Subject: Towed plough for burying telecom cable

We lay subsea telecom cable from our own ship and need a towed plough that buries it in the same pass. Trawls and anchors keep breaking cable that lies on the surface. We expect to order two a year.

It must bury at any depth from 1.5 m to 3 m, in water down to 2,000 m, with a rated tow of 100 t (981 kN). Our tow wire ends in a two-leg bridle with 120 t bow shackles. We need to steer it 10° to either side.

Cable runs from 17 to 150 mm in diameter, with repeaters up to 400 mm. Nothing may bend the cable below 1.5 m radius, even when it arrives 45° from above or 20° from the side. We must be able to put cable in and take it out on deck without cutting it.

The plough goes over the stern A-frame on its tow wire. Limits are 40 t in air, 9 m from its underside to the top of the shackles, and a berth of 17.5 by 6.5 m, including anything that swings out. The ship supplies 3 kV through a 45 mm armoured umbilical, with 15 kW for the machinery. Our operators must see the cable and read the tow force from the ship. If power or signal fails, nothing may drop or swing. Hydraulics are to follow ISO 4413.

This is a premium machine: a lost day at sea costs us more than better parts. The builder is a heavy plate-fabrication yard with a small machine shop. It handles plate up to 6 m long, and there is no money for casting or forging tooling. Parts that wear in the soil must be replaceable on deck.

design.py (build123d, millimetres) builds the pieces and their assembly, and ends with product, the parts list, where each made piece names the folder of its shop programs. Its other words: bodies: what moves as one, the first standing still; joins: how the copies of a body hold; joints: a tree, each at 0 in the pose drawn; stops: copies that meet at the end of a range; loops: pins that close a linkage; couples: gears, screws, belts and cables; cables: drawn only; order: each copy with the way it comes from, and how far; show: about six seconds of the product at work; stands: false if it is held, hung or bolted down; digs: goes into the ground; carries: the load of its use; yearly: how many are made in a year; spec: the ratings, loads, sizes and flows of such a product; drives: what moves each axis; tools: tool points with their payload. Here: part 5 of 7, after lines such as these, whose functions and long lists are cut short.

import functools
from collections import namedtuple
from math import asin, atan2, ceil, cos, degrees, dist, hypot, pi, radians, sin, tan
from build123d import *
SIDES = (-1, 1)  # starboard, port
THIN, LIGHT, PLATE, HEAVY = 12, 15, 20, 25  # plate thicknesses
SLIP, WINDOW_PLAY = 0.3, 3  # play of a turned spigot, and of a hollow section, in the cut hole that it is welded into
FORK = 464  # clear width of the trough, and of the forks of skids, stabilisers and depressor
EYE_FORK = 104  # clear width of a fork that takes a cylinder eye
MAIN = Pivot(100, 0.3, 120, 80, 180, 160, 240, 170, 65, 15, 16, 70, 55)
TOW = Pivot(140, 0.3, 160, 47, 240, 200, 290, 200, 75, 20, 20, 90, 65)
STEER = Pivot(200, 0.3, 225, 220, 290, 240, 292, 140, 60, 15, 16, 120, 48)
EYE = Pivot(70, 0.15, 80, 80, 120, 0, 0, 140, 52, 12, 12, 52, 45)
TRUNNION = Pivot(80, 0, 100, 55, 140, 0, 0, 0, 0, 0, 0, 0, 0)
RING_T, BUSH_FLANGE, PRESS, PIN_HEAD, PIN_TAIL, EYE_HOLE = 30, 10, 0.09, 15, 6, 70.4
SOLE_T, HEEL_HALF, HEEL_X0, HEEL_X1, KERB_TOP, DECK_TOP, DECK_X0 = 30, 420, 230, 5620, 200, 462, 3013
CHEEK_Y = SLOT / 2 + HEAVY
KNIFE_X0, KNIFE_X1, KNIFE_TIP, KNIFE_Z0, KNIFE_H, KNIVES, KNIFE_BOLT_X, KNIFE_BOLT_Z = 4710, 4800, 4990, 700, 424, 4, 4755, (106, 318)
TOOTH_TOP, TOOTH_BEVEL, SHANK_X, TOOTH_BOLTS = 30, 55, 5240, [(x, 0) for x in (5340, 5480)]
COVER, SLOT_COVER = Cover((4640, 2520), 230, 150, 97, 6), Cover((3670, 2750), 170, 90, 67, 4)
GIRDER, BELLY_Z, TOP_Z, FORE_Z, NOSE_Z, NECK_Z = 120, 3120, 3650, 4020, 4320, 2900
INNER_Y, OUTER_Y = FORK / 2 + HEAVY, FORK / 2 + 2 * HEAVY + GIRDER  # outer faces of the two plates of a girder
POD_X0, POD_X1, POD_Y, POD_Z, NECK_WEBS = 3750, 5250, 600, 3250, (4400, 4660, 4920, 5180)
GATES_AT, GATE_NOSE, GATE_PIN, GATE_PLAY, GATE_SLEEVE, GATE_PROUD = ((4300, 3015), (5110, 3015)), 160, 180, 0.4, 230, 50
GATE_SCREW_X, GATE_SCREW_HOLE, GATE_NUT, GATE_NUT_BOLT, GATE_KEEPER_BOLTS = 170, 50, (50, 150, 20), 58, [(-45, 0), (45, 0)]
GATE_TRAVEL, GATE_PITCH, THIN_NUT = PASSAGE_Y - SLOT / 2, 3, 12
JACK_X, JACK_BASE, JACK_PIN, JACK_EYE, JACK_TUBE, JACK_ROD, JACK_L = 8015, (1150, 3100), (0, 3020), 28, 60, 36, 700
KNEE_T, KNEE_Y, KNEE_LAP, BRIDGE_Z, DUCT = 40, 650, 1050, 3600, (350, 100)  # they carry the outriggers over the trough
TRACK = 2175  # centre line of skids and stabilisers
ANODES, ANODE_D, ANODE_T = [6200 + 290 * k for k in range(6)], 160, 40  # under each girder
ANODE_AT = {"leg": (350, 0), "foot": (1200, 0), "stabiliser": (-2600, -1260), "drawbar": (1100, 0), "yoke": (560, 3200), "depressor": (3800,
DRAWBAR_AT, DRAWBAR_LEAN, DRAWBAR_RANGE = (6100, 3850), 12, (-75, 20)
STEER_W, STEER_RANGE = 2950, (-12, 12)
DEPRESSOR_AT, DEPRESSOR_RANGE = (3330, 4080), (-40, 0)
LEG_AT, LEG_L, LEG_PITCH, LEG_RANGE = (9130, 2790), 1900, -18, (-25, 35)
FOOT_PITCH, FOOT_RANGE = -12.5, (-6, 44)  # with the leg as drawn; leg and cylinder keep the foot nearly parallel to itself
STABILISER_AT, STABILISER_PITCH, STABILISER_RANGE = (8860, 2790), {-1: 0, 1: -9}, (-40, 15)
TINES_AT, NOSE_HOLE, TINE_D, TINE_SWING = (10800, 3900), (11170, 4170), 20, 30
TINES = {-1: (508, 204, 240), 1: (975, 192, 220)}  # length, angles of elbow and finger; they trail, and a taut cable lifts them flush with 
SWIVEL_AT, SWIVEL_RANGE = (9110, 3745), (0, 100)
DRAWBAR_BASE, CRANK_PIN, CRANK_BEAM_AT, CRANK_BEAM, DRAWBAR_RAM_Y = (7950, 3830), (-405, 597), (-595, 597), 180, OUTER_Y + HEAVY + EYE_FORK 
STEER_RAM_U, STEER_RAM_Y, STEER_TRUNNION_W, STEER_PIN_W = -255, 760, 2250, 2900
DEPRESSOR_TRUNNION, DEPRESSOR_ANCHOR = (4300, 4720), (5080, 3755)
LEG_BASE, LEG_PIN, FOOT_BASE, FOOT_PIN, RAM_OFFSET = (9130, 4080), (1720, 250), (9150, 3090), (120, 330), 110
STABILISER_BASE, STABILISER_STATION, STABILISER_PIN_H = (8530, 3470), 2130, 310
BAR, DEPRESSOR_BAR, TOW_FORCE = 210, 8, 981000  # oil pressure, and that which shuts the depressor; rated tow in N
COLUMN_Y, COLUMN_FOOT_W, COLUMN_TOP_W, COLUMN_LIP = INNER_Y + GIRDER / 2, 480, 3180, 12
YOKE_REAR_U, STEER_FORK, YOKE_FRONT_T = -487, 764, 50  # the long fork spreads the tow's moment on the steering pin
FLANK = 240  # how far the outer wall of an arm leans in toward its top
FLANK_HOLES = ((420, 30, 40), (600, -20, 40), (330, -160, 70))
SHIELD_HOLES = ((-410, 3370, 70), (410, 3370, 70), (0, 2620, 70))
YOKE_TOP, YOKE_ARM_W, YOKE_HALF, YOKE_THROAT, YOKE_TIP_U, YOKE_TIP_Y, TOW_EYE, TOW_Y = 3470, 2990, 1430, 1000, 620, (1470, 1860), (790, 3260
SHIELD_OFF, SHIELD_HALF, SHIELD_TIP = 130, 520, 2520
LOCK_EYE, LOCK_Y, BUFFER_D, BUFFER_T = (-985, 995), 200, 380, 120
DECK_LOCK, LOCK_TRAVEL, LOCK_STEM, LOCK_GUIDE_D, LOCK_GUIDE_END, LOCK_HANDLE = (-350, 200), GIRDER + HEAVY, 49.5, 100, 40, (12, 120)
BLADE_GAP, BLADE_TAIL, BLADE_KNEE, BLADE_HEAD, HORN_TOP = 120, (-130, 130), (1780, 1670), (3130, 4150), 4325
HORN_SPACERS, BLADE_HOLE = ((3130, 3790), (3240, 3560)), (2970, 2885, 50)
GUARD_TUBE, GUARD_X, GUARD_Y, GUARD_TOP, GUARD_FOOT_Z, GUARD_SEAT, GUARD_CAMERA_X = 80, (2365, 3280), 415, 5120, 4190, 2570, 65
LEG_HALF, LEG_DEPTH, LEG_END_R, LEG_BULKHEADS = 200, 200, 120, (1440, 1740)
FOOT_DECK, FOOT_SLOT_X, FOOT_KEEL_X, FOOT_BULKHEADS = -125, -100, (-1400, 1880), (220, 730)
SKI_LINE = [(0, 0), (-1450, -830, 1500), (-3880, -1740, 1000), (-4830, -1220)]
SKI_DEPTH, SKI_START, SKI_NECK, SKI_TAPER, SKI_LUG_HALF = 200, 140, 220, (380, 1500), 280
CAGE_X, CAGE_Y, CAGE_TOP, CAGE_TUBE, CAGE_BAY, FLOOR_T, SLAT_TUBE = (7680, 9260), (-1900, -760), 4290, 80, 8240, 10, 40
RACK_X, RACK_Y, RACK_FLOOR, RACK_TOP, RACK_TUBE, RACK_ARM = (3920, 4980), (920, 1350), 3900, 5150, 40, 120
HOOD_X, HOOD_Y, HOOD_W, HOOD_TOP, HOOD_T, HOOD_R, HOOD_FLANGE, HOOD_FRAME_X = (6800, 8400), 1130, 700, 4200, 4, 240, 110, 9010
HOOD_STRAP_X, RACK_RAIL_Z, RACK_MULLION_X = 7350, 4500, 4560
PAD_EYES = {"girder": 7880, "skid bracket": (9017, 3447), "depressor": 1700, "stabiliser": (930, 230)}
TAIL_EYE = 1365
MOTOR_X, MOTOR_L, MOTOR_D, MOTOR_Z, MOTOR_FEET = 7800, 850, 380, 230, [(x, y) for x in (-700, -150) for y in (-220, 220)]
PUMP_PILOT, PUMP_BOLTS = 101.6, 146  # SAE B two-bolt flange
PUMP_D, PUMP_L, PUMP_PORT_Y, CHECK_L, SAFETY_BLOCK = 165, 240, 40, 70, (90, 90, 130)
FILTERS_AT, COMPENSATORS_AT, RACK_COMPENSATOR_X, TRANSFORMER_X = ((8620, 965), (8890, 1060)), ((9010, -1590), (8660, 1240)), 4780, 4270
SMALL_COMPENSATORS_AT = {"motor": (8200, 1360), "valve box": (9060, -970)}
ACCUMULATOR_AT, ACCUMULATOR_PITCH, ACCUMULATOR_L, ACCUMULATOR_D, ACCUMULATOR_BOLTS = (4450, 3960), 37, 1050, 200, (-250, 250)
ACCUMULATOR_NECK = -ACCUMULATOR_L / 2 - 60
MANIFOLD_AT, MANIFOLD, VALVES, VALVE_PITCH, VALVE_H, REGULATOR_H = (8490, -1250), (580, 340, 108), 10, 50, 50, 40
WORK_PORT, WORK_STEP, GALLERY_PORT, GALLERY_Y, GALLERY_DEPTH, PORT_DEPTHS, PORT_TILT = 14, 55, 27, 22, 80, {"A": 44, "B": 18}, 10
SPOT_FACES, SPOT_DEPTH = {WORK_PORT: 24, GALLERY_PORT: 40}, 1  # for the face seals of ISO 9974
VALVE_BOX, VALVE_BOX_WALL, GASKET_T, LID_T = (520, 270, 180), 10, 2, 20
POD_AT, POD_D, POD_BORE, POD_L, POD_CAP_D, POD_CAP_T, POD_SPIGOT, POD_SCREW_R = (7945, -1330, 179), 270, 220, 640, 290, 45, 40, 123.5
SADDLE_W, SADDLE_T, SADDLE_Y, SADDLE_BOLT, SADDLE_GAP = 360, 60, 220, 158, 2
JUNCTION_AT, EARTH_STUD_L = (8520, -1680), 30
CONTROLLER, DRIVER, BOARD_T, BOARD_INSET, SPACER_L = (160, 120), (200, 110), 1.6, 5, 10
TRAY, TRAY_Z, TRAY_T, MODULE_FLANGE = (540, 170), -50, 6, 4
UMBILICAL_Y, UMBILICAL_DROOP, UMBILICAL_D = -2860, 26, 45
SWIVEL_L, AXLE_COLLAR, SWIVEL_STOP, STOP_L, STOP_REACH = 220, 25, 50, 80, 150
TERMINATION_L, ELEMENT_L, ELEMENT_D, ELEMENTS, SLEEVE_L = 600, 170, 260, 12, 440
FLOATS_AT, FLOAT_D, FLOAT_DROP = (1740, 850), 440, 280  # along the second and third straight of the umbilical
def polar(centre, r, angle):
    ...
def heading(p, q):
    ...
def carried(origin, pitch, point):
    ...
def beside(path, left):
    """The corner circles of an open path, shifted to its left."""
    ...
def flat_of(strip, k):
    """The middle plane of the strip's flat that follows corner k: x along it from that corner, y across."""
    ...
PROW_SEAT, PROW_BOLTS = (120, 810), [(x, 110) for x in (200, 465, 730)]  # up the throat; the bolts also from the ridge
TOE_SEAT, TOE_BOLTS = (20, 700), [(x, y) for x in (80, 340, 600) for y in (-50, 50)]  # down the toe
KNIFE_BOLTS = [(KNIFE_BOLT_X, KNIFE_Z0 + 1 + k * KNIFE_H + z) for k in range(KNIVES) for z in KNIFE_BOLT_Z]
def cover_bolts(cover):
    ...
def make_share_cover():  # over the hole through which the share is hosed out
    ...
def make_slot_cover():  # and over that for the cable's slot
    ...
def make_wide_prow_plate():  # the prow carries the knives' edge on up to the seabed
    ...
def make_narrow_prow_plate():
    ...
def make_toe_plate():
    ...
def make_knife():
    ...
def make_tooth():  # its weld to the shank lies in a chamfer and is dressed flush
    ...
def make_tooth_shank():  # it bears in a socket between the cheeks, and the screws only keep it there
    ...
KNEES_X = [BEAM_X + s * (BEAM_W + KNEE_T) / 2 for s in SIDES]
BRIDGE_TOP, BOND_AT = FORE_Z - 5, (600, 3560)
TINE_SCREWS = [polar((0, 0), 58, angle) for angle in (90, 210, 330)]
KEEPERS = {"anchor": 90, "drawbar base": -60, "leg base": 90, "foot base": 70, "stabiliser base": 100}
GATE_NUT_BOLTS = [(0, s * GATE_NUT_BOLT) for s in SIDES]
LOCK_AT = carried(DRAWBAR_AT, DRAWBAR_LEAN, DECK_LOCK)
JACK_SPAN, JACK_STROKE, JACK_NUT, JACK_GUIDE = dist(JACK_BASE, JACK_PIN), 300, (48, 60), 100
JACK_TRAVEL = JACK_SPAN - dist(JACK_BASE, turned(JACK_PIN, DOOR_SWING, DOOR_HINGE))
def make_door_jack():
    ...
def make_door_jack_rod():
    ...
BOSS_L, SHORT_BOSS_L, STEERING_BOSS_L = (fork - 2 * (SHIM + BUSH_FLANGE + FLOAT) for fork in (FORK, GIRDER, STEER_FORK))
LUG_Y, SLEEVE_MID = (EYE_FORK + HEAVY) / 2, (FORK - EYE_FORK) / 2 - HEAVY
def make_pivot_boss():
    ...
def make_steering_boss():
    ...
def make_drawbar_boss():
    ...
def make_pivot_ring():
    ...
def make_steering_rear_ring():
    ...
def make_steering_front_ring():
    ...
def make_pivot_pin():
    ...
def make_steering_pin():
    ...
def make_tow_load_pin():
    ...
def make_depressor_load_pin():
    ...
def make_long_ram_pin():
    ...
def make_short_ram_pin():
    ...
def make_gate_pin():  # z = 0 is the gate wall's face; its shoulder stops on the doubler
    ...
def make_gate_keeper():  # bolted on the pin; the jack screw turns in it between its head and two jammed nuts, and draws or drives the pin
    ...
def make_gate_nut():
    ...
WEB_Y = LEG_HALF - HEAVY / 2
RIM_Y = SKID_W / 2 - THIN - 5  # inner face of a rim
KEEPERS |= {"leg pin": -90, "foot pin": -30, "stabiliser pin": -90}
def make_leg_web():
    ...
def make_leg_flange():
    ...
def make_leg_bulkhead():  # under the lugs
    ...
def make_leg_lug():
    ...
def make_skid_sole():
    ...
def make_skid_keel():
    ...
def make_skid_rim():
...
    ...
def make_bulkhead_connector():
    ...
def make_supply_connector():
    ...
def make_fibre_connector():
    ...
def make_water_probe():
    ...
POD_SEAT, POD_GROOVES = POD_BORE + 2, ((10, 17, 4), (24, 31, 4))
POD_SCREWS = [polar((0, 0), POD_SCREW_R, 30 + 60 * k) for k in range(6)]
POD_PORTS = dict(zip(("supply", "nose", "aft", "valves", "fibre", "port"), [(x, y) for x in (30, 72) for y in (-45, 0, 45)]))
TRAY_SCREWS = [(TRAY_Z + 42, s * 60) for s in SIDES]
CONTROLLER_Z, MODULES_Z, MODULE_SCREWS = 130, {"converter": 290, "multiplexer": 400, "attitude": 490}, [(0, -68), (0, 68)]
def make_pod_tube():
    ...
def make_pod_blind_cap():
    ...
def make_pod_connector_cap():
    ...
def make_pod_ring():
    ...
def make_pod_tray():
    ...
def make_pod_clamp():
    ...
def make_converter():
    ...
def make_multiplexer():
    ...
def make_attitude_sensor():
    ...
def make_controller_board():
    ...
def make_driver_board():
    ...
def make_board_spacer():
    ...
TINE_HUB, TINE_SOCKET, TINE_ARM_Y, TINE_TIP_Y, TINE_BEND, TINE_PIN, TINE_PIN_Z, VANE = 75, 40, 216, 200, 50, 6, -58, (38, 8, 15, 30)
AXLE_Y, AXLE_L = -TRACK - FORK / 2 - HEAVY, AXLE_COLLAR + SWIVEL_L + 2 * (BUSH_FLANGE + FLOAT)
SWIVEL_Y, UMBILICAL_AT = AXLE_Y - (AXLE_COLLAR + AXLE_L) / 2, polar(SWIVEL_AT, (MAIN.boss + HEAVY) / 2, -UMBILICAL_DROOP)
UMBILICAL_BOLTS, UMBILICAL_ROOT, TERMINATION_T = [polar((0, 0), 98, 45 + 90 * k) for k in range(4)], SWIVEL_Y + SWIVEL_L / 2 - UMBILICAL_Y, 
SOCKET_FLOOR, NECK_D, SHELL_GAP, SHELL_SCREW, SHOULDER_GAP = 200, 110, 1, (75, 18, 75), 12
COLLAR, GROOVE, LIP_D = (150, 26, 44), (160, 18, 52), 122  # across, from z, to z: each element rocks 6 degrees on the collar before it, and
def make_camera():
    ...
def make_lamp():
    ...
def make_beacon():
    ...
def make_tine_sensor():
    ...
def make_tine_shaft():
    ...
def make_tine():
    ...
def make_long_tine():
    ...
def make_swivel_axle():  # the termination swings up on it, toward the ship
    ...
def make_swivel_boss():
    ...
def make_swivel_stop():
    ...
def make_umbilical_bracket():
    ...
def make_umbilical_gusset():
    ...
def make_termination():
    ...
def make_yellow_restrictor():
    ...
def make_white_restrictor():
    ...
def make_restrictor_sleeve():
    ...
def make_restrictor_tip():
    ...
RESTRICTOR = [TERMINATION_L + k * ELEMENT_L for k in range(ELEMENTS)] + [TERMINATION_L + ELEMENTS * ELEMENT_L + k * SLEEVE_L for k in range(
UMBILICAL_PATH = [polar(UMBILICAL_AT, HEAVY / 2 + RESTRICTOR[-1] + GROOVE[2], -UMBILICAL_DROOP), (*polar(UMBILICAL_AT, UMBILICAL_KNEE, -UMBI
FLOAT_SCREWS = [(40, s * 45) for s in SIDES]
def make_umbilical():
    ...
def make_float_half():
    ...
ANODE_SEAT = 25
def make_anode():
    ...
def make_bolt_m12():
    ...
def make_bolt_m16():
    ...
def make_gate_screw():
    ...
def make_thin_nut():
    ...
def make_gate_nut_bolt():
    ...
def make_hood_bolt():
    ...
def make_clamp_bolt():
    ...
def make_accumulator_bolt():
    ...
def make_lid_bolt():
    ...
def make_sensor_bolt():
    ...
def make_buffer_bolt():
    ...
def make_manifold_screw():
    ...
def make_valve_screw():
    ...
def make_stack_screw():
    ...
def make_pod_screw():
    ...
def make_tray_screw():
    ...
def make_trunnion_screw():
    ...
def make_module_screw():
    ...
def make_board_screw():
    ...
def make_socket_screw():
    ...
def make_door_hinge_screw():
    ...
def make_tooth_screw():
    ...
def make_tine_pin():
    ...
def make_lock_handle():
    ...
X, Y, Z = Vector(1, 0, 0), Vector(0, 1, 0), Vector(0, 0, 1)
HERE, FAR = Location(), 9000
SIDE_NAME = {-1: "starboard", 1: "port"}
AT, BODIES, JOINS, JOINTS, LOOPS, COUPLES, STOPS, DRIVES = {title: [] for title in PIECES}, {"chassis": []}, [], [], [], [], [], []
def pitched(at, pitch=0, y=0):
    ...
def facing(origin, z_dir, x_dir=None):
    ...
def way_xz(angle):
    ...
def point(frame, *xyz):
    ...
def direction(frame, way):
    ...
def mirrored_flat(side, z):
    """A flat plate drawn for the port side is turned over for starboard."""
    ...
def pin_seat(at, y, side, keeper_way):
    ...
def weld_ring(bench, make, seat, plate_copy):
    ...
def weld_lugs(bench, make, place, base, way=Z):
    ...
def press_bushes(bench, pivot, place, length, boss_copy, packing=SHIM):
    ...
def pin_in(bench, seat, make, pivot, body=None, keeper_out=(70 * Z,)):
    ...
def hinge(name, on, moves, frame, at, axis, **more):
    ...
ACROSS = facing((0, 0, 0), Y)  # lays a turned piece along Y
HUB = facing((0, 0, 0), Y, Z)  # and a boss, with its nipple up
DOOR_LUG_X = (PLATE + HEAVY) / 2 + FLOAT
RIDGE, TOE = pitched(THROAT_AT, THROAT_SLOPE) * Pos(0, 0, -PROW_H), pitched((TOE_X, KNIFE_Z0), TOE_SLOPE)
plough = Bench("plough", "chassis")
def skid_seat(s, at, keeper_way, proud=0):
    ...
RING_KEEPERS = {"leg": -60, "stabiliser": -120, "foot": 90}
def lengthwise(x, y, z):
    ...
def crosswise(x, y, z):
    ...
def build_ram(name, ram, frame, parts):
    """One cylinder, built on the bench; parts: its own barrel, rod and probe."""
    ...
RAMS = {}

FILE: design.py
def mount_ram(name, ram, parts, frame, on, moves, way=X):
    outside = build_ram(name, ram, frame, parts)
    plough.within(frame).fit(outside, way, 1200 if way == X else 2500)
    hinge(f"{name} cylinder", on, f"{name} barrel", frame, (0, 0, 0), Y)
    JOINTS.append({"name": f"{name} stroke", "type": "slide", "on": f"{name} barrel", "moves": f"{name} rod", "at": point(frame, 0, 0, ram.drawn), "axis": direction(frame, Z), "range": [round(end - ram.drawn, 1) for end in ram.ends]})
    push, pull = (round(BAR / 10 * pi / 4 * area, -3) for area in (ram.size.bore ** 2, ram.size.bore ** 2 - ram.size.rod ** 2))
    # Rated is the cylinder's pull and peak its push; its holding valves are the brake, and its flow regulator sets the speed. The depressor's push is cut to 16 kN by its valve
    DRIVES.append({"joint": f"{name} stroke", "by": RAMS[name].by, "rated": pull, "peak": pull if ram is DEPRESSOR_RAM else push, "speed": round(ram.stroke / ram.seconds), "brake": True})
    LOOPS.append({"between": [f"{name} rod", moves], "at": point(frame, 0, 0, ram.drawn), "axis": direction(frame, Y)})


def ram_frame(base, tip, y):
    """From the base pin toward the rod pin, with the ports on top."""
    way = heading(base, tip)
    return facing((base[0], y, base[1]), way_xz(way), way_xz(way + (90 if abs(way) < 90 else -90)))


def trunnion_seats(frame):
    return [frame * facing((0, s * HORN_Y, 0), s * Y) for s in SIDES]


def pin_trunnions(name, frame, fork):
    for seat in trunnion_seats(frame):
        plough.within(seat, f"{name} barrel").put(make_trunnion_pin, HERE, Z, 150, press=RAMS[name].mount)
        end = plough.within(seat * Pos(0, 0, TRUNNION.bush_l / 2), fork)
        end.put(make_trunnion_cap, Pos(0, 0, FLOOR_T / 2), Z, 60)
        end.screw(make_trunnion_screw, TRUNNION_SCREWS, FLOOR_T, 40)
        end.screw(make_grease_nipple, [(0, 0)], FLOOR_T, 40)

def fit_depressor():
    arm = plough.aside("depressor", body="depressor")
    blade_y, back = (BLADE_GAP + LIGHT) / 2, pitched(BLADE_KNEE, BACK_WAY)
    blades = arm.put(make_depressor_blade, Pos(0, blade_y, 0))
    edges = arm.put(make_depressor_liner, HERE, -Y, weld=blades) + arm.put(make_depressor_tail_strip, pitched(BLADE_TAIL, TAIL_WAY) * Pos(0, 0, -THIN / 2 - 5), -Y, weld=blades)
    blades += arm.put(make_depressor_blade, Pos(0, -blade_y, 0), -Y, weld=edges)
    hub = arm.put(make_pivot_boss, pitched(DEPRESSOR_AT) * HUB, Y, weld=blades)
    spacers = arm.put(make_horn_spacer, [crosswise(x, HEAVY / 2 - HORN_Y, z) for x, z in HORN_SPACERS], Y, weld=blades)
    cover = arm.put(make_depressor_back, back * Pos(0, 0, THIN / 2), way_xz(BACK_WAY + 90), weld=blades)
    arm.put(make_depressor_lifting_eye, back * Pos(2100, 0, THIN), way_xz(BACK_WAY + 90), weld=cover)
    for make, along in ((make_pad_eye, PAD_EYES["depressor"]), (make_small_pad_eye, TAIL_EYE)):
        arm.put(make, pitched(BLADE_TAIL, TAIL_WAY) * Pos(along, 0, -5), way_xz(TAIL_WAY + 90), weld=edges[1:])
    horns = [copy for s in SIDES for copy in arm.put(make_depressor_horn, Pos(0, s * HORN_Y, 0), s * Y, weld=hub + spacers)]
    housings = [weld_ring(arm, make_trunnion_boss, seat, [horn]) for seat, horn in zip(trunnion_seats(pitched(DEPRESSOR_TRUNNION)), horns)]
    half = GUARD_TUBE / 2
    front_tube = arm.put(make_guard_cross_tube, crosswise(GUARD_X[1], -GUARD_Y - half, HORN_TOP + half), Z, weld=horns)
    rear_tube = arm.put(make_guard_cross_tube, pitched(GUARD_ROOT, BACK_WAY) * crosswise(0, -GUARD_Y - half, -half), way_xz(BACK_WAY + 90), weld=cover)
    rails, posts = [], []
    for s in SIDES:
        y = s * GUARD_Y
        front = arm.put(make_guard_front_post, Pos(GUARD_X[1], y, HORN_TOP + GUARD_TUBE), Z, weld=front_tube)
        strut = arm.put(make_guard_strut, pitched(GUARD_ROOT, BACK_WAY, y), s * Y, weld=rear_tube)
        posts += arm.put(make_guard_rear_post, Pos(GUARD_X[0], y, GUARD_FOOT_Z), s * Y, weld=strut)
        rails += arm.put(make_guard_rail, lengthwise(GUARD_X[0] - half, y, GUARD_RAIL_Z), Z, weld=front + posts[-1:])
        arm.put(make_guard_brace, pitched(GUARD_BRACE[0], heading(*GUARD_BRACE) - 90, y), s * Y, weld=front + rails[-1:])
    bars = arm.put(make_guard_bar, [crosswise(x, half - GUARD_Y, GUARD_RAIL_Z) for x in GUARD_X], Z, weld=rails)
    arm.put(make_guard_slat, [lengthwise(GUARD_X[0] + half, s * 130, GUARD_RAIL_Z) for s in SIDES], Z, weld=bars)
    rungs = arm.put(make_guard_rung, [crosswise(GUARD_X[0], half - GUARD_Y, z) for z in (4380, 4720)], -X, weld=posts)
    shelf = arm.within(Pos(GUARD_X[0], 0, 4720 + SLAT_TUBE / 2 + THIN))
    shelf.put(make_guard_camera_plate, Pos(0, 0, -THIN / 2), -X, weld=rungs[1:])
    press_bushes(arm, MAIN, pitched(DEPRESSOR_AT) * HUB, BOSS_L, hub)
    for seat, housing in zip(trunnion_seats(pitched(DEPRESSOR_TRUNNION)), housings):
        arm.within(seat).put(make_trunnion_bush, HERE, Z, 100, press=housing)
    fit_anodes(arm.within(pin_seat(ANODE_AT["depressor"], HORN_Y + HEAVY / 2, 1, 0)))
    for s, make in zip(SIDES, (make_camera, make_lamp)):
        shelf.put(make, Pos(GUARD_CAMERA_X, s * 130, 0) * Rot(0, 0, 180), Z, 40)
    plough.fit(arm, way_xz(125))
    pin_in(plough, pin_seat(DEPRESSOR_AT, -INNER_Y - RING_T, -1, 120), make_pivot_pin, MAIN)
    hinge("depressor", "chassis", "depressor", HERE, (DEPRESSOR_AT[0], 0, DEPRESSOR_AT[1]), -Y, range=DEPRESSOR_RANGE)
    mount_ram("depressor", DEPRESSOR_RAM, (make_depressor_barrel, make_depressor_rod, make_depressor_probe), ram_frame(DEPRESSOR_TRUNNION, DEPRESSOR_ANCHOR, 0), "depressor", "chassis", -Z)
    pin_trunnions("depressor", pitched(DEPRESSOR_TRUNNION), "depressor")
    pin_in(plough, pin_seat(DEPRESSOR_ANCHOR, -INNER_Y, -1, KEEPERS["anchor"]), make_depressor_load_pin, EYE)


def lug_seat(at, y, side, keeper_way):
    return pin_seat(at, y + side * (EYE_FORK / 2 + HEAVY), side, keeper_way)


def leg_frame(s):
    return pitched(LEG_AT, LEG_PITCH, s * TRACK)


def fit_skid(s):
    leg_name, foot_name = (f"{SIDE_NAME[s]} {part}" for part in ("leg", "foot"))
    leg = plough.aside(leg_name, leg_frame(s), leg_name)
    lower = leg.put(make_leg_flange, Pos(0, 0, (LIGHT - LEG_DEPTH) / 2))
    webs = leg.put(make_leg_web, [Pos(0, t * WEB_Y, 0) for t in SIDES], Z, weld=lower)
    hubs = leg.put(make_pivot_boss, [Pos(x, 0, 0) * HUB for x in (0, LEG_L)], Y, weld=webs)
    bulkheads = leg.put(make_leg_bulkhead, [Pos(x, 0, 0) for x in LEG_BULKHEADS], Z, weld=lower + webs)
    upper = leg.put(make_leg_flange, Pos(0, 0, (LEG_DEPTH - LIGHT) / 2), Z, weld=webs + bulkheads)
    weld_lugs(leg, make_leg_lug, Pos(0, -s * RAM_OFFSET, 0), upper)
    for x, hub in zip((0, LEG_L), hubs):
        press_bushes(leg, MAIN, Pos(x, 0, 0) * HUB, BOSS_L, [hub])
    fit_anodes(leg.within(pin_seat(ANODE_AT["leg"], -s * LEG_HALF, -s, 0)))
    plough.fit(leg, way_xz(LEG_PITCH))
    pin_in(plough, skid_seat(s, LEG_AT, RING_KEEPERS["leg"], RING_T), make_pivot_pin, MAIN)
    hinge(leg_name, "chassis", leg_name, leg.frame, (0, 0, 0), -Y, range=LEG_RANGE)

    foot = plough.aside(foot_name, pitched(FOOT_AT, FOOT_PITCH, s * TRACK), foot_name)
    sole = foot.put(make_skid_sole, HERE)
    keels = foot.put(make_skid_keel, [Pos(0, t * (FORK + HEAVY) / 2, 0) for t in SIDES], Z, weld=sole)
    rims = foot.put(make_skid_rim, [Pos(0, t * (RIM_Y + THIN / 2), 0) for t in SIDES], Z, weld=sole)
    bulkheads = foot.put(make_skid_bulkhead, [Pos(x, 0, 0) for x in FOOT_BULKHEADS], Z, weld=sole + keels)
    deck = foot.put(make_skid_deck, Pos(0, 0, FOOT_DECK - LIGHT / 2), Z, weld=keels + bulkheads)
    weld_lugs(foot, make_skid_lug, Pos(0, s * RAM_OFFSET, 0), deck)
    for t, keel, rim in zip(SIDES, keels, rims):
        foot.put(make_skid_side_deck, mirrored_flat(t, FOOT_DECK - FLOOR_T / 2), Z, weld=[keel, rim])
        weld_ring(foot, make_pivot_ring, pin_seat((0, 0), t * (INNER_Y + RING_T), t, RING_KEEPERS["foot"]), [keel])
    fit_anodes(foot.within(Pos(*ANODE_AT["foot"], FOOT_DECK)))
    plough.fit(foot, way_xz(FOOT_PITCH))
    pin_in(plough, foot.frame * pin_seat((0, 0), s * (INNER_Y + RING_T), s, RING_KEEPERS["foot"]), make_pivot_pin, MAIN, foot_name)
    hinge(foot_name, leg_name, foot_name, foot.frame, (0, 0, 0), -Y)

    leg_pin = carried(LEG_AT, LEG_PITCH, LEG_PIN)
    mount_ram(foot_name, FOOT_RAM, (make_foot_barrel, make_foot_rod, make_foot_probe), ram_frame(FOOT_BASE, foot_pin(), s * (TRACK + RAM_OFFSET)), "chassis", foot_name)
    pin_in(plough, skid_seat(s, FOOT_BASE, KEEPERS["foot base"]), make_long_ram_pin, EYE)
    pin_in(plough, foot.frame * lug_seat(FOOT_PIN, s * RAM_OFFSET, s, KEEPERS["foot pin"]), make_short_ram_pin, EYE, foot_name)
    mount_ram(leg_name, LEG_RAM, (make_leg_barrel, make_leg_rod, make_leg_probe), ram_frame(LEG_BASE, leg_pin, s * (TRACK - RAM_OFFSET)), "chassis", leg_name)
    pin_in(plough, skid_seat(s, LEG_BASE, KEEPERS["leg base"]), make_long_ram_pin, EYE)
    pin_in(plough, leg.frame * lug_seat(LEG_PIN, -s * RAM_OFFSET, -s, KEEPERS["leg pin"]), make_short_ram_pin, EYE, leg_name)


def fit_stabiliser(s):
    name = f"{SIDE_NAME[s]} stabiliser"
    tip = carried(STABILISER_AT, STABILISER_PITCH[s], STABILISER_PIN)
    ski = plough.aside(name, pitched(STABILISER_AT, STABILISER_PITCH[s], s * TRACK), name)
    thigh, shin, tail = pitched((0, 0), SKI_WAY), pitched(SKI_LUG_AT, SKI_SHIN + 180), pitched(ski_short(10), heading(*SKI_LINE[-2:]) + 180)
    sole = ski.put(make_stabiliser_sole, HERE)
    webs = ski.put(make_stabiliser_web, [Pos(0, t * WEB_Y, 0) for t in SIDES], Z, weld=sole)
    rims = ski.put(make_stabiliser_rim, [Pos(0, t * (RIM_Y + THIN / 2), 0) for t in SIDES], Z, weld=sole)
    for t in SIDES:
        start = TAPER_ENDS[0]
        rims += ski.put(make_stabiliser_cheek, thigh * Pos(start[0], t * start[1], 0) * Rot(0, 0, t * heading(*TAPER_ENDS)) * Rot(180, 0, 0), Z, weld=sole)
    end = ski.put(make_stabiliser_tail, tail * Pos(THIN / 2, 0, 0), Z, weld=sole + rims[:2])
    hub = ski.put(make_pivot_boss, HUB, Y, weld=webs)
    bulkheads = ski.within(shin).put(make_stabiliser_bulkhead, [Pos(t * (SKI_LUG_HALF - 30), 0, 0) for t in SIDES], Z, weld=sole + webs)
    deck = ski.put(make_stabiliser_deck, HERE, Z, weld=webs + rims + end + bulkheads)
    weld_lugs(ski, make_stabiliser_lug, shin, deck)
    ski.put(make_stabiliser_fin, Pos(0, s * RIM_Y, 0), -Z, weld=sole)
    along, out = PAD_EYES["stabiliser"]
    ski.put(make_pad_eye, thigh * Pos(along, s * out, -SKI_DEPTH / 2) * Rot(180, 0, 0), Z, weld=deck)
    press_bushes(ski, MAIN, HUB, BOSS_L, hub)
    fit_anodes(ski.within(pin_seat(ANODE_AT["stabiliser"], -s * (RIM_Y + THIN), -s, 0)))
    plough.fit(ski, way_xz(SKI_WAY + 45), 3000)
    pin_in(plough, skid_seat(s, STABILISER_AT, RING_KEEPERS["stabiliser"], RING_T), make_pivot_pin, MAIN)
    hinge(name, "chassis", name, ski.frame, (0, 0, 0), -Y, range=[end - STABILISER_PITCH[s] for end in STABILISER_RANGE])
    mount_ram(name, STABILISER_RAM._replace(drawn=STABILISER_RAM.span(STABILISER_PITCH[s])), (make_stabiliser_barrel, make_stabiliser_rod, make_stabiliser_probe), ram_frame(STABILISER_BASE, tip, s * TRACK), "chassis", name)
    pin_in(plough, skid_seat(s, STABILISER_BASE, KEEPERS["stabiliser base"]), make_long_ram_pin, EYE)
    pin_in(plough, ski.frame * shin * lug_seat((0, STABILISER_PIN_H), 0, s, KEEPERS["stabiliser pin"]), make_short_ram_pin, EYE, name)


DRAWBAR = pitched(DRAWBAR_AT, DRAWBAR_LEAN)
YOKE = DRAWBAR * Pos(STEER_RAM_U, 0, 0) * Rot(0, 0, 90)  # X to port and Y aft, so that its pins lie along Y like all others


def steering_trunnion(s):
    return Pos(STEER_RAM_U, s * STEER_RAM_Y, STEER_TRUNNION_W) * Rot(0, 0, 90)


def fit_deck_lock(outer):
    seat = plough.within(pin_seat(LOCK_AT, OUTER_Y, 1, 180))
    guide, sliding = seat.put(make_lock_guide, HERE, Z, 300, weld=outer), seat.within(HERE, "deck lock")
    bolt = sliding.put(make_lock_bolt, HERE, -Z, 600)
    handle = sliding.put(make_lock_handle, facing((0, 0, LOCK_HANDLE_Z), X), X, 150, press=bolt)
    clamp = seat.put(make_bolt_m16, facing((LOCK_STEM / 2 - make_bolt_m16().bounding_box().min.Z, 0, LOCK_CLAMP_Z), X), X, 60)
    JOINTS.append({"name": "deck lock", "type": "slide", "on": "chassis", "moves": "deck lock", "at": point(seat.frame, 0, 0, 0), "axis": direction(seat.frame, -Z), "range": [0, LOCK_TRAVEL], "holds_by": clamp + bolt})
    STOPS.extend({"joint": "deck lock", "at": end, "between": copy + guide} for end, copy in ((0, bolt), (LOCK_TRAVEL, handle)))


def fit_drawbar():
    column = plough.aside("drawbar", DRAWBAR, "drawbar")
    side = {1: column.put(make_column_side, Pos(0, COLUMN_Y, 0))}
    back, face = (column.put(make, HERE, -Y, weld=side[1]) for make in (make_column_back, make_column_face))
    ends = column.put(make_column_cap, Pos(0, 0, COLUMN_TOP_W - PLATE / 2), -Y, weld=side[1] + back + face) + column.put(make_column_foot, Pos(0, 0, COLUMN_FOOT_W - PLATE / 2 - 4), -Y, weld=side[1])
    path, ribs = COLUMN_FACE.path, []
    for before, knee, after, (u, w, r) in zip(path, path[1:], path[2:], beside(path, HEAVY)[1:]):
        inward = (heading(before, knee) + heading(knee, after)) / 2 + 90
        rise = max(HEAVY ** 2 / 8 / r, 0)  # in a hollow the rib stands on its two edges
        ribs += column.put(make_column_rib, pitched(polar((u, w), rise - r, inward), inward), -Y, weld=side[1] + face)
    side[-1] = column.put(make_column_side, Pos(0, -COLUMN_Y, 0), -Y, weld=back + face + ends + ribs)
    steering_hub = facing((STEER_U, 0, STEER_W), X, Z)
    top_hub = column.put(make_steering_boss, steering_hub, X, weld=back + face)
    column.put(make_lock_lug, Pos(0, LOCK_Y, 0), -X, weld=back)
    hubs, housings, beam = {}, [], column.put(make_crank_beam, crosswise(CRANK_BEAM_AT[0], -CRANK_HALF, CRANK_BEAM_AT[1]), Y, weld=side[1] + side[-1])
    for s in SIDES:
        doublers = column.put(make_outer_column_doubler, Pos(0, s * (COLUMN_Y + HEAVY), 0), s * Y, weld=side[s])
        doublers += column.put(make_inner_column_doubler, Pos(0, s * (COLUMN_Y - HEAVY), 0), X, weld=side[s] + ends[1:])
        hubs[s] = column.put(make_drawbar_boss, Pos(0, s * COLUMN_Y, 0) * ACROSS, s * Y, weld=side[s] + doublers)
        column.put(make_crank_plate, [Pos(0, s * DRAWBAR_RAM_Y + t * LUG_Y, 0) for t in SIDES], s * Y, weld=beam)
        brackets = column.put(make_steering_bracket, [Pos(STEER_RAM_U - t * HORN_Y, 0, 0) * Rot(0, 0, 0 if s > 0 else 180) for t in SIDES], s * Y, weld=side[s])
        housings += [(seat, weld_ring(column, make_trunnion_boss, seat, [bracket])) for seat, bracket in zip(trunnion_seats(steering_trunnion(s)), brackets)]
    for s in SIDES:
        press_bushes(column, TOW, Pos(0, s * COLUMN_Y, 0) * ACROSS, SHORT_BOSS_L, hubs[s])
    press_bushes(column, STEER, steering_hub, STEERING_BOSS_L, top_hub)
    for seat, housing in housings:
        column.within(seat).put(make_trunnion_bush, HERE, Z, 100, press=housing)
    fit_anodes(column.within(Location(flat_of(COLUMN_FACE, 0)) * facing((*ANODE_AT["drawbar"], -HEAVY / 2), -Z)))
    column.put(make_drawbar_buffer, crosswise(LOCK_EYE[0], LOCK_Y + HEAVY, LOCK_EYE[1]), Y)
    washer = column.within(facing((LOCK_EYE[0], LOCK_Y - HEAVY, LOCK_EYE[1]), -Y))
    washer.put(make_buffer_washer, Pos(0, 0, THIN / 2))
    washer.screw(make_buffer_bolt, [(0, 0)], THIN)
    plough.fit(column, way_xz(80))
    hinge("drawbar", "chassis", "drawbar", DRAWBAR, (0, 0, 0), -Y, range=DRAWBAR_RANGE)
    crank = carried(DRAWBAR_AT, DRAWBAR_LEAN, CRANK_PIN)
    for s in SIDES:
        pin_in(plough, pin_seat(DRAWBAR_AT, s * (OUTER_Y + RING_T), s, -90), make_tow_load_pin, TOW)
        mount_ram(f"{SIDE_NAME[s]} drawbar", DRAWBAR_RAM, (make_drawbar_barrel, make_drawbar_rod, make_drawbar_probe), ram_frame(DRAWBAR_BASE, crank, s * DRAWBAR_RAM_Y), "chassis", "drawbar")
        pin_in(plough, lug_seat(DRAWBAR_BASE, s * DRAWBAR_RAM_Y, s, KEEPERS["drawbar base"]), make_short_ram_pin, EYE)
        pin_in(plough, DRAWBAR * lug_seat(CRANK_PIN, s * DRAWBAR_RAM_Y, s, KEEPERS["crank"]), make_short_ram_pin, EYE, "drawbar")


def fit_yoke():
    for s in SIDES:
        mount_ram(f"{SIDE_NAME[s]} steering", STEERING_RAM, (make_steering_barrel, make_steering_rod, make_steering_probe), YOKE * facing((s * STEER_RAM_Y, 0, STEER_TRUNNION_W), Z, -s * X), "drawbar", "yoke", -X)
        pin_trunnions(f"{SIDE_NAME[s]} steering", DRAWBAR * steering_trunnion(s), "drawbar")
    yoke = plough.aside("yoke", DRAWBAR, "yoke")
    top = yoke.put(make_yoke_top, Pos(0, 0, YOKE_TOP - PLATE / 2))
    rear = yoke.put(make_yoke_rear, Pos(YOKE_REAR_U - HEAVY / 2, 0, 0), -X, weld=top)
    front = yoke.put(make_yoke_front, Pos(YOKE_FRONT_U - YOKE_FRONT_T / 2, 0, 0), -Z, weld=top)
    front_seat = facing((YOKE_FRONT_U + RING_T, 0, STEER_W), X, Z)
    weld_ring(yoke, make_steering_front_ring, front_seat, front)
    weld_ring(yoke, make_steering_rear_ring, facing((YOKE_REAR_U - HEAVY - RING_T, 0, STEER_W), -X, Z), rear)
    for s in SIDES:
        root = yoke.put(make_arm_root, Pos(0, s * (YOKE_THROAT + PLATE / 2), 0), -Z, weld=top + rear + front)
        yoke.put(make_steering_lug, [Pos(STEER_RAM_U + t * LUG_Y, 0, 0) * Rot(0, 0, 0 if s > 0 else 180) for t in SIDES], -Z, weld=top + root)
        flank = Pos(ARM_OUTER[0][0], s * (ARM_OUTER[0][1] - FLANK / 2 - PLATE), sum(ARM_ROOM) / 2) * Rot(0, 0, s * heading(*ARM_OUTER)) * Rot(s * FLANK_LEAN, 0, 0)
        walls = yoke.put(make_arm_outer_wall, flank, s * Y, weld=top + rear)
        walls += yoke.put(make_arm_inner_wall, Pos(ARM_INNER[0][0], s * ARM_INNER[0][1], 0) * Rot(0, 0, s * heading(*ARM_INNER)) * Pos(0, s * LIGHT, 0), -Z, weld=top + front)
        floor = yoke.put(make_arm_floor, mirrored_flat(s, YOKE_ARM_W + PLATE / 2), -Z, weld=walls + root + rear + front)
        tip = yoke.put(make_arm_tip, Pos(YOKE_TIP_U + PLATE, 0, 0) * Rot(0, 0, 0 if s > 0 else 180), X, weld=top + floor + walls)
        yoke.put(make_hole_collar, flank * pitched(FLANK_HOLES[-1], 0, s * LIGHT), s * Y, weld=walls[:1])
        yoke.put(make_grab_handle, flank * pin_seat((dist(*ARM_OUTER) - 150, 0), s * LIGHT / 2, s, 100), s * Y, weld=walls[:1])
        lug = yoke.put(make_tow_lug, Pos(0, s * TOW_Y, 0), X, weld=tip)
        yoke.put(make_tow_lug_cheek, [pitched(TOW_EYE, 0, s * TOW_Y + t * 1.5 * HEAVY) for t in SIDES], X, weld=lug)
    ribs = yoke.put(make_shield_rib, [Pos(YOKE_REAR_U - HEAVY, s * (SHIELD_HALF - 40), 0) for s in SIDES], -X, weld=rear)
    shield_u = YOKE_REAR_U - HEAVY - SHIELD_OFF - LIGHT / 2
    shield = yoke.put(make_yoke_shield, Pos(shield_u, 0, 0), -X, weld=ribs)
    yoke.put(make_hole_collar, [Pos(shield_u - LIGHT, y, w) * Rot(0, 0, 90) for y, w, _ in SHIELD_HOLES], -X, weld=shield)
    fit_anodes(yoke.within(facing((YOKE_FRONT_U, *ANODE_AT["yoke"]), X)))
    plough.within(DRAWBAR).fit(yoke, Z)
    pin_in(plough, DRAWBAR * front_seat, make_steering_pin, STEER, "yoke")
    hinge("steering", "drawbar", "yoke", DRAWBAR, (STEER_U, 0, STEER_W), -X, range=STEER_RANGE)
    for s in SIDES:
        pin_in(plough, YOKE * lug_seat((s * STEER_RAM_Y, STEER_PIN_W), 0, -1, KEEPERS["steering pin"]), make_short_ram_pin, EYE, "yoke", (350 * Z, -1200 * X))
        name = f"{SIDE_NAME[s]} shackle"
        shackle = plough.within(shackle_frame(s), name)
        shackle.put(make_shackle_bow, Rot(0, 0, 0 if s > 0 else 180))
        shackle.put(make_shackle_pin, facing((0, s * SHACKLE_EYE, 0), s * Y), s * Y)
        hinge(name, "yoke", name, shackle.frame, (0, 0, 0), -Y, slack=True, holds_by="load")


def shackle_frame(s):
    return pitched(carried(DRAWBAR_AT, DRAWBAR_LEAN, TOW_EYE), 0, s * TOW_Y)


def bolt_down(bench, make, at, pattern, way=Z, lift=60):
    here = bench.within(Pos(*at))
    here.put(make, HERE, way)
    here.screw(make_bolt_m12, pattern, FOOT_T, lift)


def bond_seat(s):
    return facing((KNEES_X[1] + KNEE_T / 2, s * BOND_AT[0], BOND_AT[1]), X)


def fit_power_pack():
    pack = plough.aside("power pack frame", Pos(0, 0, FLOOR_TOP))
    deck, half, rails = pack.put(make_pack_deck, Pos(0, 0, -LIGHT / 2)), CAGE_TUBE / 2, []
    for s in SIDES:
        posts = pack.put(make_frame_post, [Pos(x, HOOD_Y + s * FRAME_HALF, 0) for x in FRAME_X], Z, weld=deck)
        rails += pack.put(make_frame_rail, lengthwise(FRAME_X[0] - half, HOOD_Y + s * FRAME_HALF, HOOD_H - half), Z, weld=posts)
        pack.put(make_roof_tab, [Pos(x, y, HOOD_H + PLATE / 2) for x, y in FRAME_TABS[s]], Z, weld=rails[-1:])
    pack.put(make_frame_bar, [crosswise(x, HOOD_Y - FRAME_HALF + half, HOOD_H - half) for x in FRAME_X], Z, weld=rails)
    plough.fit(pack, Z, 1500)
    on_deck = plough.within(Pos(0, 0, FLOOR_TOP))
    on_deck.screw(make_bolt_m12, PACK_BOLTS, 0, 60)
    plough.put(make_earth_stud, [Pos(*EARTH_STUDS[name]) for name in ("motor", "transformer", "pack")], Z, 60)
    plough.put(make_earth_stud, [bond_seat(s) for s in SIDES], X, 60)
    bolt_down(on_deck, make_motor, (MOTOR_X, HOOD_Y), MOTOR_FEET)
    flange = on_deck.within(facing((MOTOR_X, HOOD_Y, MOTOR_Z), X, -Z))
    flange.put(make_pump, HERE, Z, 100)
    flange.screw(make_socket_screw, [(0, s * PUMP_BOLTS / 2) for s in SIDES], 16, 45)
    flange.screw(make_check_valve, [(0, -PUMP_PORT_Y)], PUMP_L, 40)
    bolt_down(on_deck, make_compensator, COMPENSATORS_AT[1], COMPENSATOR_BOLTS)
    bolt_down(on_deck, make_small_compensator, SMALL_COMPENSATORS_AT["motor"], SMALL_COMPENSATOR_BOLTS)
    for at in FILTERS_AT:
        bolt_down(on_deck, make_filter, at, FILTER_BOLTS)
    hood = plough.aside("hood")
    shell = hood.put(make_hood, Pos(HOOD_MID, HOOD_Y, FLOOR_TOP) * Rot(0, 0, 90))
    hood.put(make_hood_end, Pos(HOOD_X[0] + 10, HOOD_Y, FLOOR_TOP), -X, weld=shell)
    hood.put(make_hood_strap, Pos(HOOD_STRAP_X, HOOD_Y, FLOOR_TOP) * Rot(0, 0, 90), Z, weld=shell)
    hood.put(make_beacon_bracket, Pos(0, HOOD_Y, 0), Z, weld=shell)
    beacon = hood.within(pitched(BEACON_AT, BEACON_PITCH, HOOD_Y - THIN / 2))
    beacon.put(make_beacon, HERE, -Y)
    beacon.put(make_bolt_m12, [facing((x, -FOOT_T, z), -Y) for x, z in BEACON_BOLTS], -Y, 40)
    plough.fit(hood, Z, 1200)
    on_deck.within(Pos(HOOD_MID, HOOD_Y, 0)).screw(make_hood_bolt, HOOD_BOLTS, HOOD_T, 40)
    on_deck.put(make_frame_roof, Pos(0, 0, HOOD_H + PLATE + HOOD_T / 2), Z, 100)
    on_deck.screw(make_hood_bolt, FRAME_TABS[-1] + FRAME_TABS[1], HOOD_H + PLATE + HOOD_T, 40)
    on_rack = plough.within(Pos(0, RACK_MID_Y, RACK_FLOOR))
    bolt_down(on_rack, make_transformer, (TRANSFORMER_X, 0), TRANSFORMER_BOLTS)
    bolt_down(on_rack, make_compensator, (RACK_COMPENSATOR_X, 0), COMPENSATOR_BOLTS)
    bottle, blocked = plough.within(ACCUMULATOR), plough.aside("accumulator", ACCUMULATOR)
    blocked.put(make_accumulator, HERE)
    blocked.put(make_safety_block, ON_NECK, -X)
    bottle.fit(blocked, Y, 200)
    bottle.put(make_accumulator_bolt, [crosswise(x, 2 - ACCUMULATOR_D / 2, s * 135) for x in ACCUMULATOR_BOLTS for s in SIDES], [300 * Y, FAR * way_xz(90 - ACCUMULATOR_PITCH)])


ACCUMULATOR = pitched(ACCUMULATOR_AT, ACCUMULATOR_PITCH, OUTER_Y + LIGHT + ACCUMULATOR_D / 2 + 28)
ON_NECK = facing((ACCUMULATOR_NECK, 0, 0), -X, Z)
VALVE_PACK = Pos(*MANIFOLD_AT, FLOOR_TOP)
LID_Z = MANIFOLD[2] + VALVE_BOX[2] + 2 * GASKET_T
POD = facing((POD_AT[0], POD_AT[1] + POD_L / 2, FLOOR_TOP + POD_AT[2]), -Y, Z)
ON_TRAY = facing((TRAY_Z + TRAY_T, 0, POD_SPIGOT), X, Z)

def mount_board(bench, make, size):
    bench.screw(make_board_spacer, board_holes(size), 0)
    bench.put(make, Pos(0, 0, SPACER_L))
    bench.screw(make_board_screw, board_holes(size), SPACER_L + BOARD_T)


def fit_valve_box(cage):
    length, width, top = MANIFOLD
    box = cage.aside("valve box", VALVE_PACK)
    box.put(make_manifold, HERE)
    box.put(make_float_valve, Pos(FLOAT_STATION, 0, top))
    box.screw(make_valve_screw, valve_screws(FLOAT_STATION), top + VALVE_H)
    box.put(make_flow_regulator, [Pos(x, 0, top) for x in STATIONS])
    box.put(make_solenoid_valve, [Pos(x, 0, top + REGULATOR_H) for x in STATIONS])
    box.screw(make_stack_screw, valve_screws(*STATIONS), top + REGULATOR_H + VALVE_H)
    box.put(make_work_adaptor, [crosswise(x, width / 2 - SPOT_DEPTH, top - PORT_DEPTHS[port]) for x, port in WORK_PORTS], Y)
    for s, make in zip(SIDES, (make_gallery_plug, make_supply_adaptor)):
        box.put(make, [facing((s * (length / 2 - SPOT_DEPTH), t * GALLERY_Y, top - GALLERY_DEPTH), s * X) for t in SIDES], s * X)
    box.put(make_valve_box_gasket, Pos(0, 0, top + GASKET_T / 2))
    box.put(make_valve_box_wall, Pos(0, 0, top + GASKET_T))
    box.put(make_valve_box_gasket, Pos(0, 0, LID_Z - GASKET_T / 2))
    lid = box.aside("valve box lid", Pos(0, 0, LID_Z))
    lid.put(make_valve_box_lid, Pos(0, 0, LID_T / 2))
    lid.put(make_bulkhead_connector, Pos(*LID_PORT, LID_T))
    lid.screw(make_lead_connector, LID_LEADS[:-1], LID_T)
    lid.screw(make_work_adaptor, LID_LEADS[-1:], LID_T)
    lid.screw(make_water_probe, [LID_PLUG], LID_T, 200)
    mount_board(lid.within(Rot(180, 0, 0)), make_driver_board, DRIVER)
    box.fit(lid, Z)
    box.screw(make_lid_bolt, LID_BOLTS, LID_Z + LID_T, 200)
    cage.fit(box, Y)
    cage.within(VALVE_PACK).screw(make_manifold_screw, MANIFOLD_SCREWS, top, 300)


def fit_pod(cage):
    pod = cage.aside("pod", POD)
    tube = pod.put(make_pod_tube, HERE)
    for name, place, make in (("connector", HERE, make_pod_connector_cap), ("blind", facing((0, 0, POD_L), -Z), make_pod_blind_cap)):
        end = pod.aside(f"pod {name} end", place)
        end.put(make, HERE)
        end.stretch_in(make_pod_ring, [Pos(0, 0, (z0 + z1) / 2) for z0, z1, _ in POD_GROOVES])
        if make is make_pod_connector_cap:
            for line_name, at in POD_PORTS.items():
                end.put({"supply": make_supply_connector, "fibre": make_fibre_connector}.get(line_name, make_bulkhead_connector), facing((*at, -POD_CAP_T), -Z), -Z)
            end.put(make_pod_tray, HERE)
            end.screw(make_tray_screw, TRAY_SCREWS, POD_SPIGOT + TRAY_T)
            tray = end.within(ON_TRAY)
            mount_board(tray.within(Pos(CONTROLLER_Z, 0, 0)), make_controller_board, CONTROLLER)
            for unit, z in zip((make_converter, make_multiplexer, make_attitude_sensor), MODULES_Z.values()):
                tray.put(unit, Pos(z, 0, 0))
                tray.screw(make_module_screw, spread((z, 0), MODULE_SCREWS), MODULE_FLANGE)
        else:
            end.put(make_earth_stud, facing((0, 0, -POD_CAP_T), -Z), -Z)
        pod.within(place).fit(end, -Z)
        pod.within(place).put(make_pod_screw, [facing((x, y, -POD_CAP_T), -Z) for x, y in POD_SCREWS], -Z)
    bed = cage.within(Pos(POD_AT[0], POD_AT[1], FLOOR_TOP + POD_AT[2]))
    bed.put(make_pod_clamp, [Pos(0, s * SADDLE_Y, 0) for s in SIDES], Z, 300, clamp=tube)
    cage.fit(pod, Z, 300)
    bed.put(make_pod_clamp, [Pos(0, s * SADDLE_Y, 0) * Rot(180, 0, 0) for s in SIDES], Z, 200, clamp=tube)
    bed.screw(make_clamp_bolt, SADDLE_BOLTS, POD_AT[2], 380)


def fit_cage():
    cage = plough.aside("electronics cage")
    half, top, sill = CAGE_TUBE / 2, CAGE_TOP - CAGE_TUBE / 2, FLOOR_TOP + CAGE_TUBE / 2
    xs, ys = (CAGE_X[0] + half, CAGE_BAY, CAGE_X[1] - half), (CAGE_Y[0] + half, CAGE_Y[1] - half)
    floor = cage.put(make_cage_floor, Pos(0, 0, FLOOR_TOP - LIGHT / 2))
    outboard = cage.put(make_cage_post, [Pos(x, ys[0], FLOOR_TOP) for x in xs], Z, weld=floor)
    inboard = cage.put(make_cage_post, [Pos(x, ys[1], FLOOR_TOP) for x in xs[::2]], Z, weld=floor)
    cage.put(make_cage_short_sill, lengthwise(xs[0] + half, ys[0], sill), Z, weld=floor + outboard[:2])
    cage.put(make_cage_long_sill, lengthwise(xs[1] + half, ys[0], sill), Z, weld=floor + outboard[1:])
    cage.put(make_cage_slat, [lengthwise(xs[0] + half, ys[0] - 10, z) for z in (3720, 3890, 4060)], -Y, weld=outboard[:2])
    sills = [copy for x, a, b in zip(xs[::2], outboard[::2], inboard) for copy in cage.put(make_cage_bar, crosswise(x, ys[0] + half, sill) * Rot(0, 0, 180), Z, weld=floor + [a, b])]
    mullions = cage.put(make_cage_mullion, [Pos(xs[0], y, sill + half) for y in (-1450, -980)], Z, weld=sills[:1])
    rails = [copy for y, posts in zip(ys, (outboard, inboard)) for copy in cage.put(make_cage_rail, lengthwise(CAGE_X[0], y, top), Z, weld=posts)]
    bars = cage.put(make_cage_bar, [crosswise(x, ys[0] + half, top) for x in xs], Z, weld=rails)
    JOINS.extend([mullion, bars[0], "weld"] for mullion in mullions)
    cage.put(make_cage_short_sill, lengthwise(xs[0] + half, sum(ys) / 2, top), Z, weld=bars[:2])
    for rail, y in zip(rails, ROOF_BOLTS_Y):
        cage.put(make_roof_tab, [Pos(x, y, CAGE_TOP - PLATE / 2) for x in ROOF_BOLTS_X], Z, weld=[rail])
    on_floor = cage.within(Pos(0, 0, FLOOR_TOP))
    bolt_down(on_floor, make_compensator, COMPENSATORS_AT[0], COMPENSATOR_BOLTS, way=Y)
    bolt_down(on_floor, make_junction_box, JUNCTION_AT, JUNCTION_BOLTS, way=Y)
    bolt_down(on_floor, make_small_compensator, SMALL_COMPENSATORS_AT["valve box"], SMALL_COMPENSATOR_BOLTS, way=Y, lift=500)
    for name in ("junction box", "pod", "cage"):
        cage.put(make_earth_stud, Pos(*EARTH_STUDS[name]), Z, 60)
    fit_valve_box(cage)
    fit_pod(cage)
    plough.fit(cage, Z, 1500)
    plough.screw(make_bolt_m12, CAGE_BOLTS, FLOOR_TOP, 60)
    plough.put(make_cage_roof, Pos(0, 0, CAGE_TOP + HOOD_T / 2))
    plough.screw(make_hood_bolt, ROOF_BOLTS, CAGE_TOP + HOOD_T, 40)


def tine_seat(s):
    return facing((TINES_AT[0], s * OUTER_Y, TINES_AT[1]), s * Y, -s * X)


def fit_tines():
    for s, name, make in zip(SIDES, ("front tine", "rear tine"), (make_tine, make_long_tine)):
        seat = plough.within(tine_seat(s))
        moving = seat.within(Rot(0, 0, -s * TINE_SWING), name)
        case, shaft = seat.enter(make_tine_sensor, HERE), moving.enter(make_tine_shaft, HERE)
        finger = plough.within(HERE, name).put(make, pitched(TINES_AT), [700 * way_xz(sum(TINES[s][1:]) / 2 - 88), 2500 * way_xz(105)])
        seat.step(case + shaft, Z, 300)
        seat.screw(make_sensor_bolt, TINE_SCREWS, 14, 60)
        plough.step(moving.enter(make_tine_pin, facing((0, 0, TINE_PIN_Z), X), press=shaft + finger), [-50 * way_xz(TINE_SWING), 2500 * way_xz(145)])
        hinge(name, "chassis", name, seat.frame, (0, 0, 0), s * Z, range=[0, 2 * TINE_SWING], holds_by=case + shaft)
        STOPS.extend({"joint": name, "at": angle, "between": shaft + case} for angle in (0, 2 * TINE_SWING))


UMBILICAL = pitched(UMBILICAL_AT, -UMBILICAL_DROOP, UMBILICAL_Y)
TERMINATION = UMBILICAL * facing((HEAVY / 2, 0, 0), X, Z)


def close_shells(bench, make, screws, **joins):
    halves = [bench.within(Rot(0, 0, turn)) for turn in (0, 180)]
    for half in halves:
        half.put(make, HERE, Y, 100, **joins)
    for half in halves:
        half.put(make_socket_screw, [facing((x, SHELL_SCREW[1], z), Y) for x, z in screws], Y, 140)


def fit_swivel(bracket):
    seat = plough.within(pin_seat(SWIVEL_AT, AXLE_Y, -1, -UMBILICAL_DROOP))
    seat.put(make_swivel_axle, HERE, weld=bracket)
    stops = seat.put(make_swivel_stop, [Rot(0, 0, end) * Pos((MAIN.boss - SWIVEL_STOP) / 2, s * (STOP_REACH - SWIVEL_STOP / 2), 0) for s, end in zip(SIDES, SWIVEL_RANGE)], weld=bracket)
    swivel, middle = plough.aside("swivel", body="swivel"), pitched(SWIVEL_AT, -UMBILICAL_DROOP, SWIVEL_Y)
    ear = swivel.put(make_umbilical_bracket, UMBILICAL)
    hub = swivel.within(middle).put(make_swivel_boss, HUB, -X, weld=ear)
    swivel.within(middle).put(make_umbilical_gusset, [Rot(turn, 0, 0) * Pos(0, s * 45, 0) for turn in (0, 180) for s in SIDES], Y, weld=ear + hub)
    press_bushes(swivel, MAIN, middle * HUB, SWIVEL_L, hub, packing=0)
    seat.fit(swivel, Z, 400)
    seat.put(make_buffer_washer, Pos(0, 0, AXLE_L + THIN / 2), Z, 300)
    seat.screw(make_buffer_bolt, [(0, 0)], AXLE_L + THIN)
    hinge("swivel", "chassis", "swivel", middle, (0, 0, 0), -Y, range=SWIVEL_RANGE, holds_by="load")
    STOPS.extend({"joint": "swivel", "at": end, "between": ear + [stop]} for end, stop in zip(SWIVEL_RANGE, stops))


LINKS = ["swivel", *[f"restrictor {k + 1}" for k in range(len(RESTRICTOR))]]


def fit_umbilical():
    flange = plough.within(TERMINATION, "swivel")
    flange.put(make_termination, HERE, Z, 400)  # the armour is potted in it with resin
    flange.screw(make_bolt_m16, UMBILICAL_BOLTS, TERMINATION_T, 60)
    kinds = [make_yellow_restrictor if k % 2 == 0 and k < ELEMENTS - 3 else make_white_restrictor for k in range(ELEMENTS)] + [make_restrictor_sleeve, make_restrictor_tip]
    for k, (make, z) in enumerate(zip(kinds, RESTRICTOR)):
        link = flange.within(Pos(0, 0, z) * Rot(0, 0, 90 * k), LINKS[k + 1])
        lead = plough.within(HERE, link.body).put(make_umbilical, Pos(0, UMBILICAL_Y, 0), way_xz(-UMBILICAL_DROOP)) if make is make_restrictor_tip else []
        close_shells(link, make, [SHELL_SCREW[::2]], clamp=lead)
        JOINTS.append({"name": link.body, "type": "ball", "on": LINKS[k], "moves": link.body, "at": point(link.frame, 0, 0, sum(GROOVE[1:]) / 2), "axis": direction(link.frame, Z), "slack": True, "holds_by": "load"})
    for a, b, along in zip(UMBILICAL_PATH[1:], UMBILICAL_PATH[2:], FLOATS_AT):
        close_shells(plough.within(pitched(a, heading(a, b), UMBILICAL_Y) * Pos(along, 0, 0), LINKS[-1]), make_float_half, FLOAT_SCREWS, clamp=lead)


def fit_anodes(bench, pattern=((0, 0),)):
    bench.screw(make_anode, pattern, 0, 100)
    bench.screw(make_bolt_m16, pattern, ANODE_SEAT, 100)


def fit_wear_parts():
    toe = plough.within(TOE)
    plough.step(toe.enter(make_toe_plate, Pos(0, 0, HEAVY / 2)), X)
    toe.screw(make_tooth_screw, TOE_BOLTS, HEAVY, 100)
    for make, turn, out in ((make_narrow_prow_plate, 45, -1), (make_wide_prow_plate, 135, 1)):  # the wide one laps the other's edge
        flank = plough.within(RIDGE * Rot(turn, 0, 0))
        plough.step(flank.enter(make, Pos(0, 0, -out * PLATE / 2)), [300 * X, -1000 * Z, FAR * X])
        flank.put(make_tooth_screw, [facing((x, y, 0), out * Z) for x, y in PROW_BOLTS], out * Z, 100)
    for k in range(KNIVES):
        plough.put(make_knife, Pos(0, 0, KNIFE_Z0 + 1 + k * KNIFE_H), X if k else [60 * Z, FAR * X])
    for s in SIDES:
        plough.put(make_tooth_screw, [facing((x, s * CHEEK_Y, z), s * Y) for x, z in KNIFE_BOLTS], s * Y, 100)
        fit_anodes(plough.within(facing((0, s * COLUMN_Y, BELLY_Z), -Z)), [(x, 0) for x in ANODES])
    tooth = plough.aside("tooth")
    wedge = tooth.put(make_tooth, Pos(HEEL_X1, 0, 0))
    tooth.put(make_tooth_shank, Pos(0, 0, SOLE_T), -X, weld=wedge)
    plough.fit(tooth, X, 800)
    plough.put(make_tooth_screw, [facing((x, y, 0), -Z) for x, y in TOOTH_BOLTS], -Z, 100)
    for cover, make in ((COVER, make_share_cover), (SLOT_COVER, make_slot_cover)):
        seat = plough.within(pin_seat(cover.at, -CHEEK_Y, -1, 0))
        seat.put(make, Pos(0, 0, FLOOR_T / 2))
        seat.screw(make_bolt_m12, cover_bolts(cover), FLOOR_T, 60)


def fit_gate(name, at):
    seat, turning = plough.within(pin_seat(at, -POD_Y, -1, 180), name), f"{name} screw"
    gate_pin = seat.put(make_gate_pin, HERE, Z, POD_Y)
    jack = seat.aside(f"{name} jack", Pos(GATE_SCREW_X, 0, 0), turning)
    jack.within(Pos(-GATE_SCREW_X, 0, 0), name).put(make_gate_keeper, Pos(0, 0, GATE_PROUD + LIGHT / 2))
    screw = jack.put(make_gate_screw, Pos(0, 0, GATE_PROUD + LIGHT))
    for k in (1, 2):
        jack.put(make_thin_nut, Pos(0, 0, GATE_PROUD - SLIP - k * THIN_NUT), -Z)
    nut = jack.within(HERE, "chassis").put(make_gate_nut, Pos(0, 0, GATE_NUT[2] / 2), -Z)
    stop, _ = (jack.put(make_thin_nut, Pos(0, 0, -GATE_TRAVEL - k * THIN_NUT), -Z) for k in (1, 2))
    seat.fit(jack, Z, 400)
    seat.screw(make_bolt_m16, GATE_KEEPER_BOLTS, GATE_PROUD + LIGHT, 100)
    seat.within(Pos(GATE_SCREW_X, 0, 0), "chassis").screw(make_gate_nut_bolt, GATE_NUT_BOLTS, GATE_NUT[2], 100)
    JOINTS.append({"name": name, "type": "slide", "on": "chassis", "moves": name, "at": point(seat.frame, 0, 0, 0), "axis": direction(seat.frame, Z), "range": [0, GATE_TRAVEL]})
    hinge(turning, name, turning, jack.frame, (0, 0, GATE_PROUD), Z, range=[0, 360 * GATE_TRAVEL / GATE_PITCH])
    COUPLES.append({"follows": name, "drive": turning, "ratio": GATE_PITCH / 360, "between": nut + screw})
    STOPS.extend([{"joint": name, "at": 0, "between": [*gate_pin, f"Gate doubler-{GATES_AT.index(at) + 1}"]}, {"joint": name, "at": GATE_TRAVEL, "between": stop + nut}])


def fit_door_jack(undone):
    frame = facing((JACK_X, *JACK_BASE), Vector(0, *JACK_PIN) - Vector(0, *JACK_BASE)) * Rot(0, 0, -90)
    case, rod = plough.within(frame, "door jack").enter(make_door_jack, HERE), plough.within(frame, "door jack rod").enter(make_door_jack_rod, HERE)
    plough.step(case + rod, -Z, 1000)
    for body, at in (("chassis", JACK_BASE), ("door", JACK_PIN)):
        plough.within(HERE, body).put(make_door_hinge_screw, facing((JACK_X - DOOR_LUG_X + HEAVY / 2, *at), X), X, 100)
    hinge("door jack", "chassis", "door jack", frame, (0, 0, 0), Y)
    JOINTS.append({"name": "door jack stroke", "type": "slide", "on": "door jack", "moves": "door jack rod", "at": point(frame, 0, 0, JACK_L), "axis": direction(frame, Z),
                   "range": [-round(JACK_TRAVEL, 1), 0], "after": undone, "holds_by": case + rod})
    LOOPS.append({"between": ["door jack rod", "door"], "at": point(frame, 0, 0, JACK_SPAN), "axis": direction(frame, Y)})
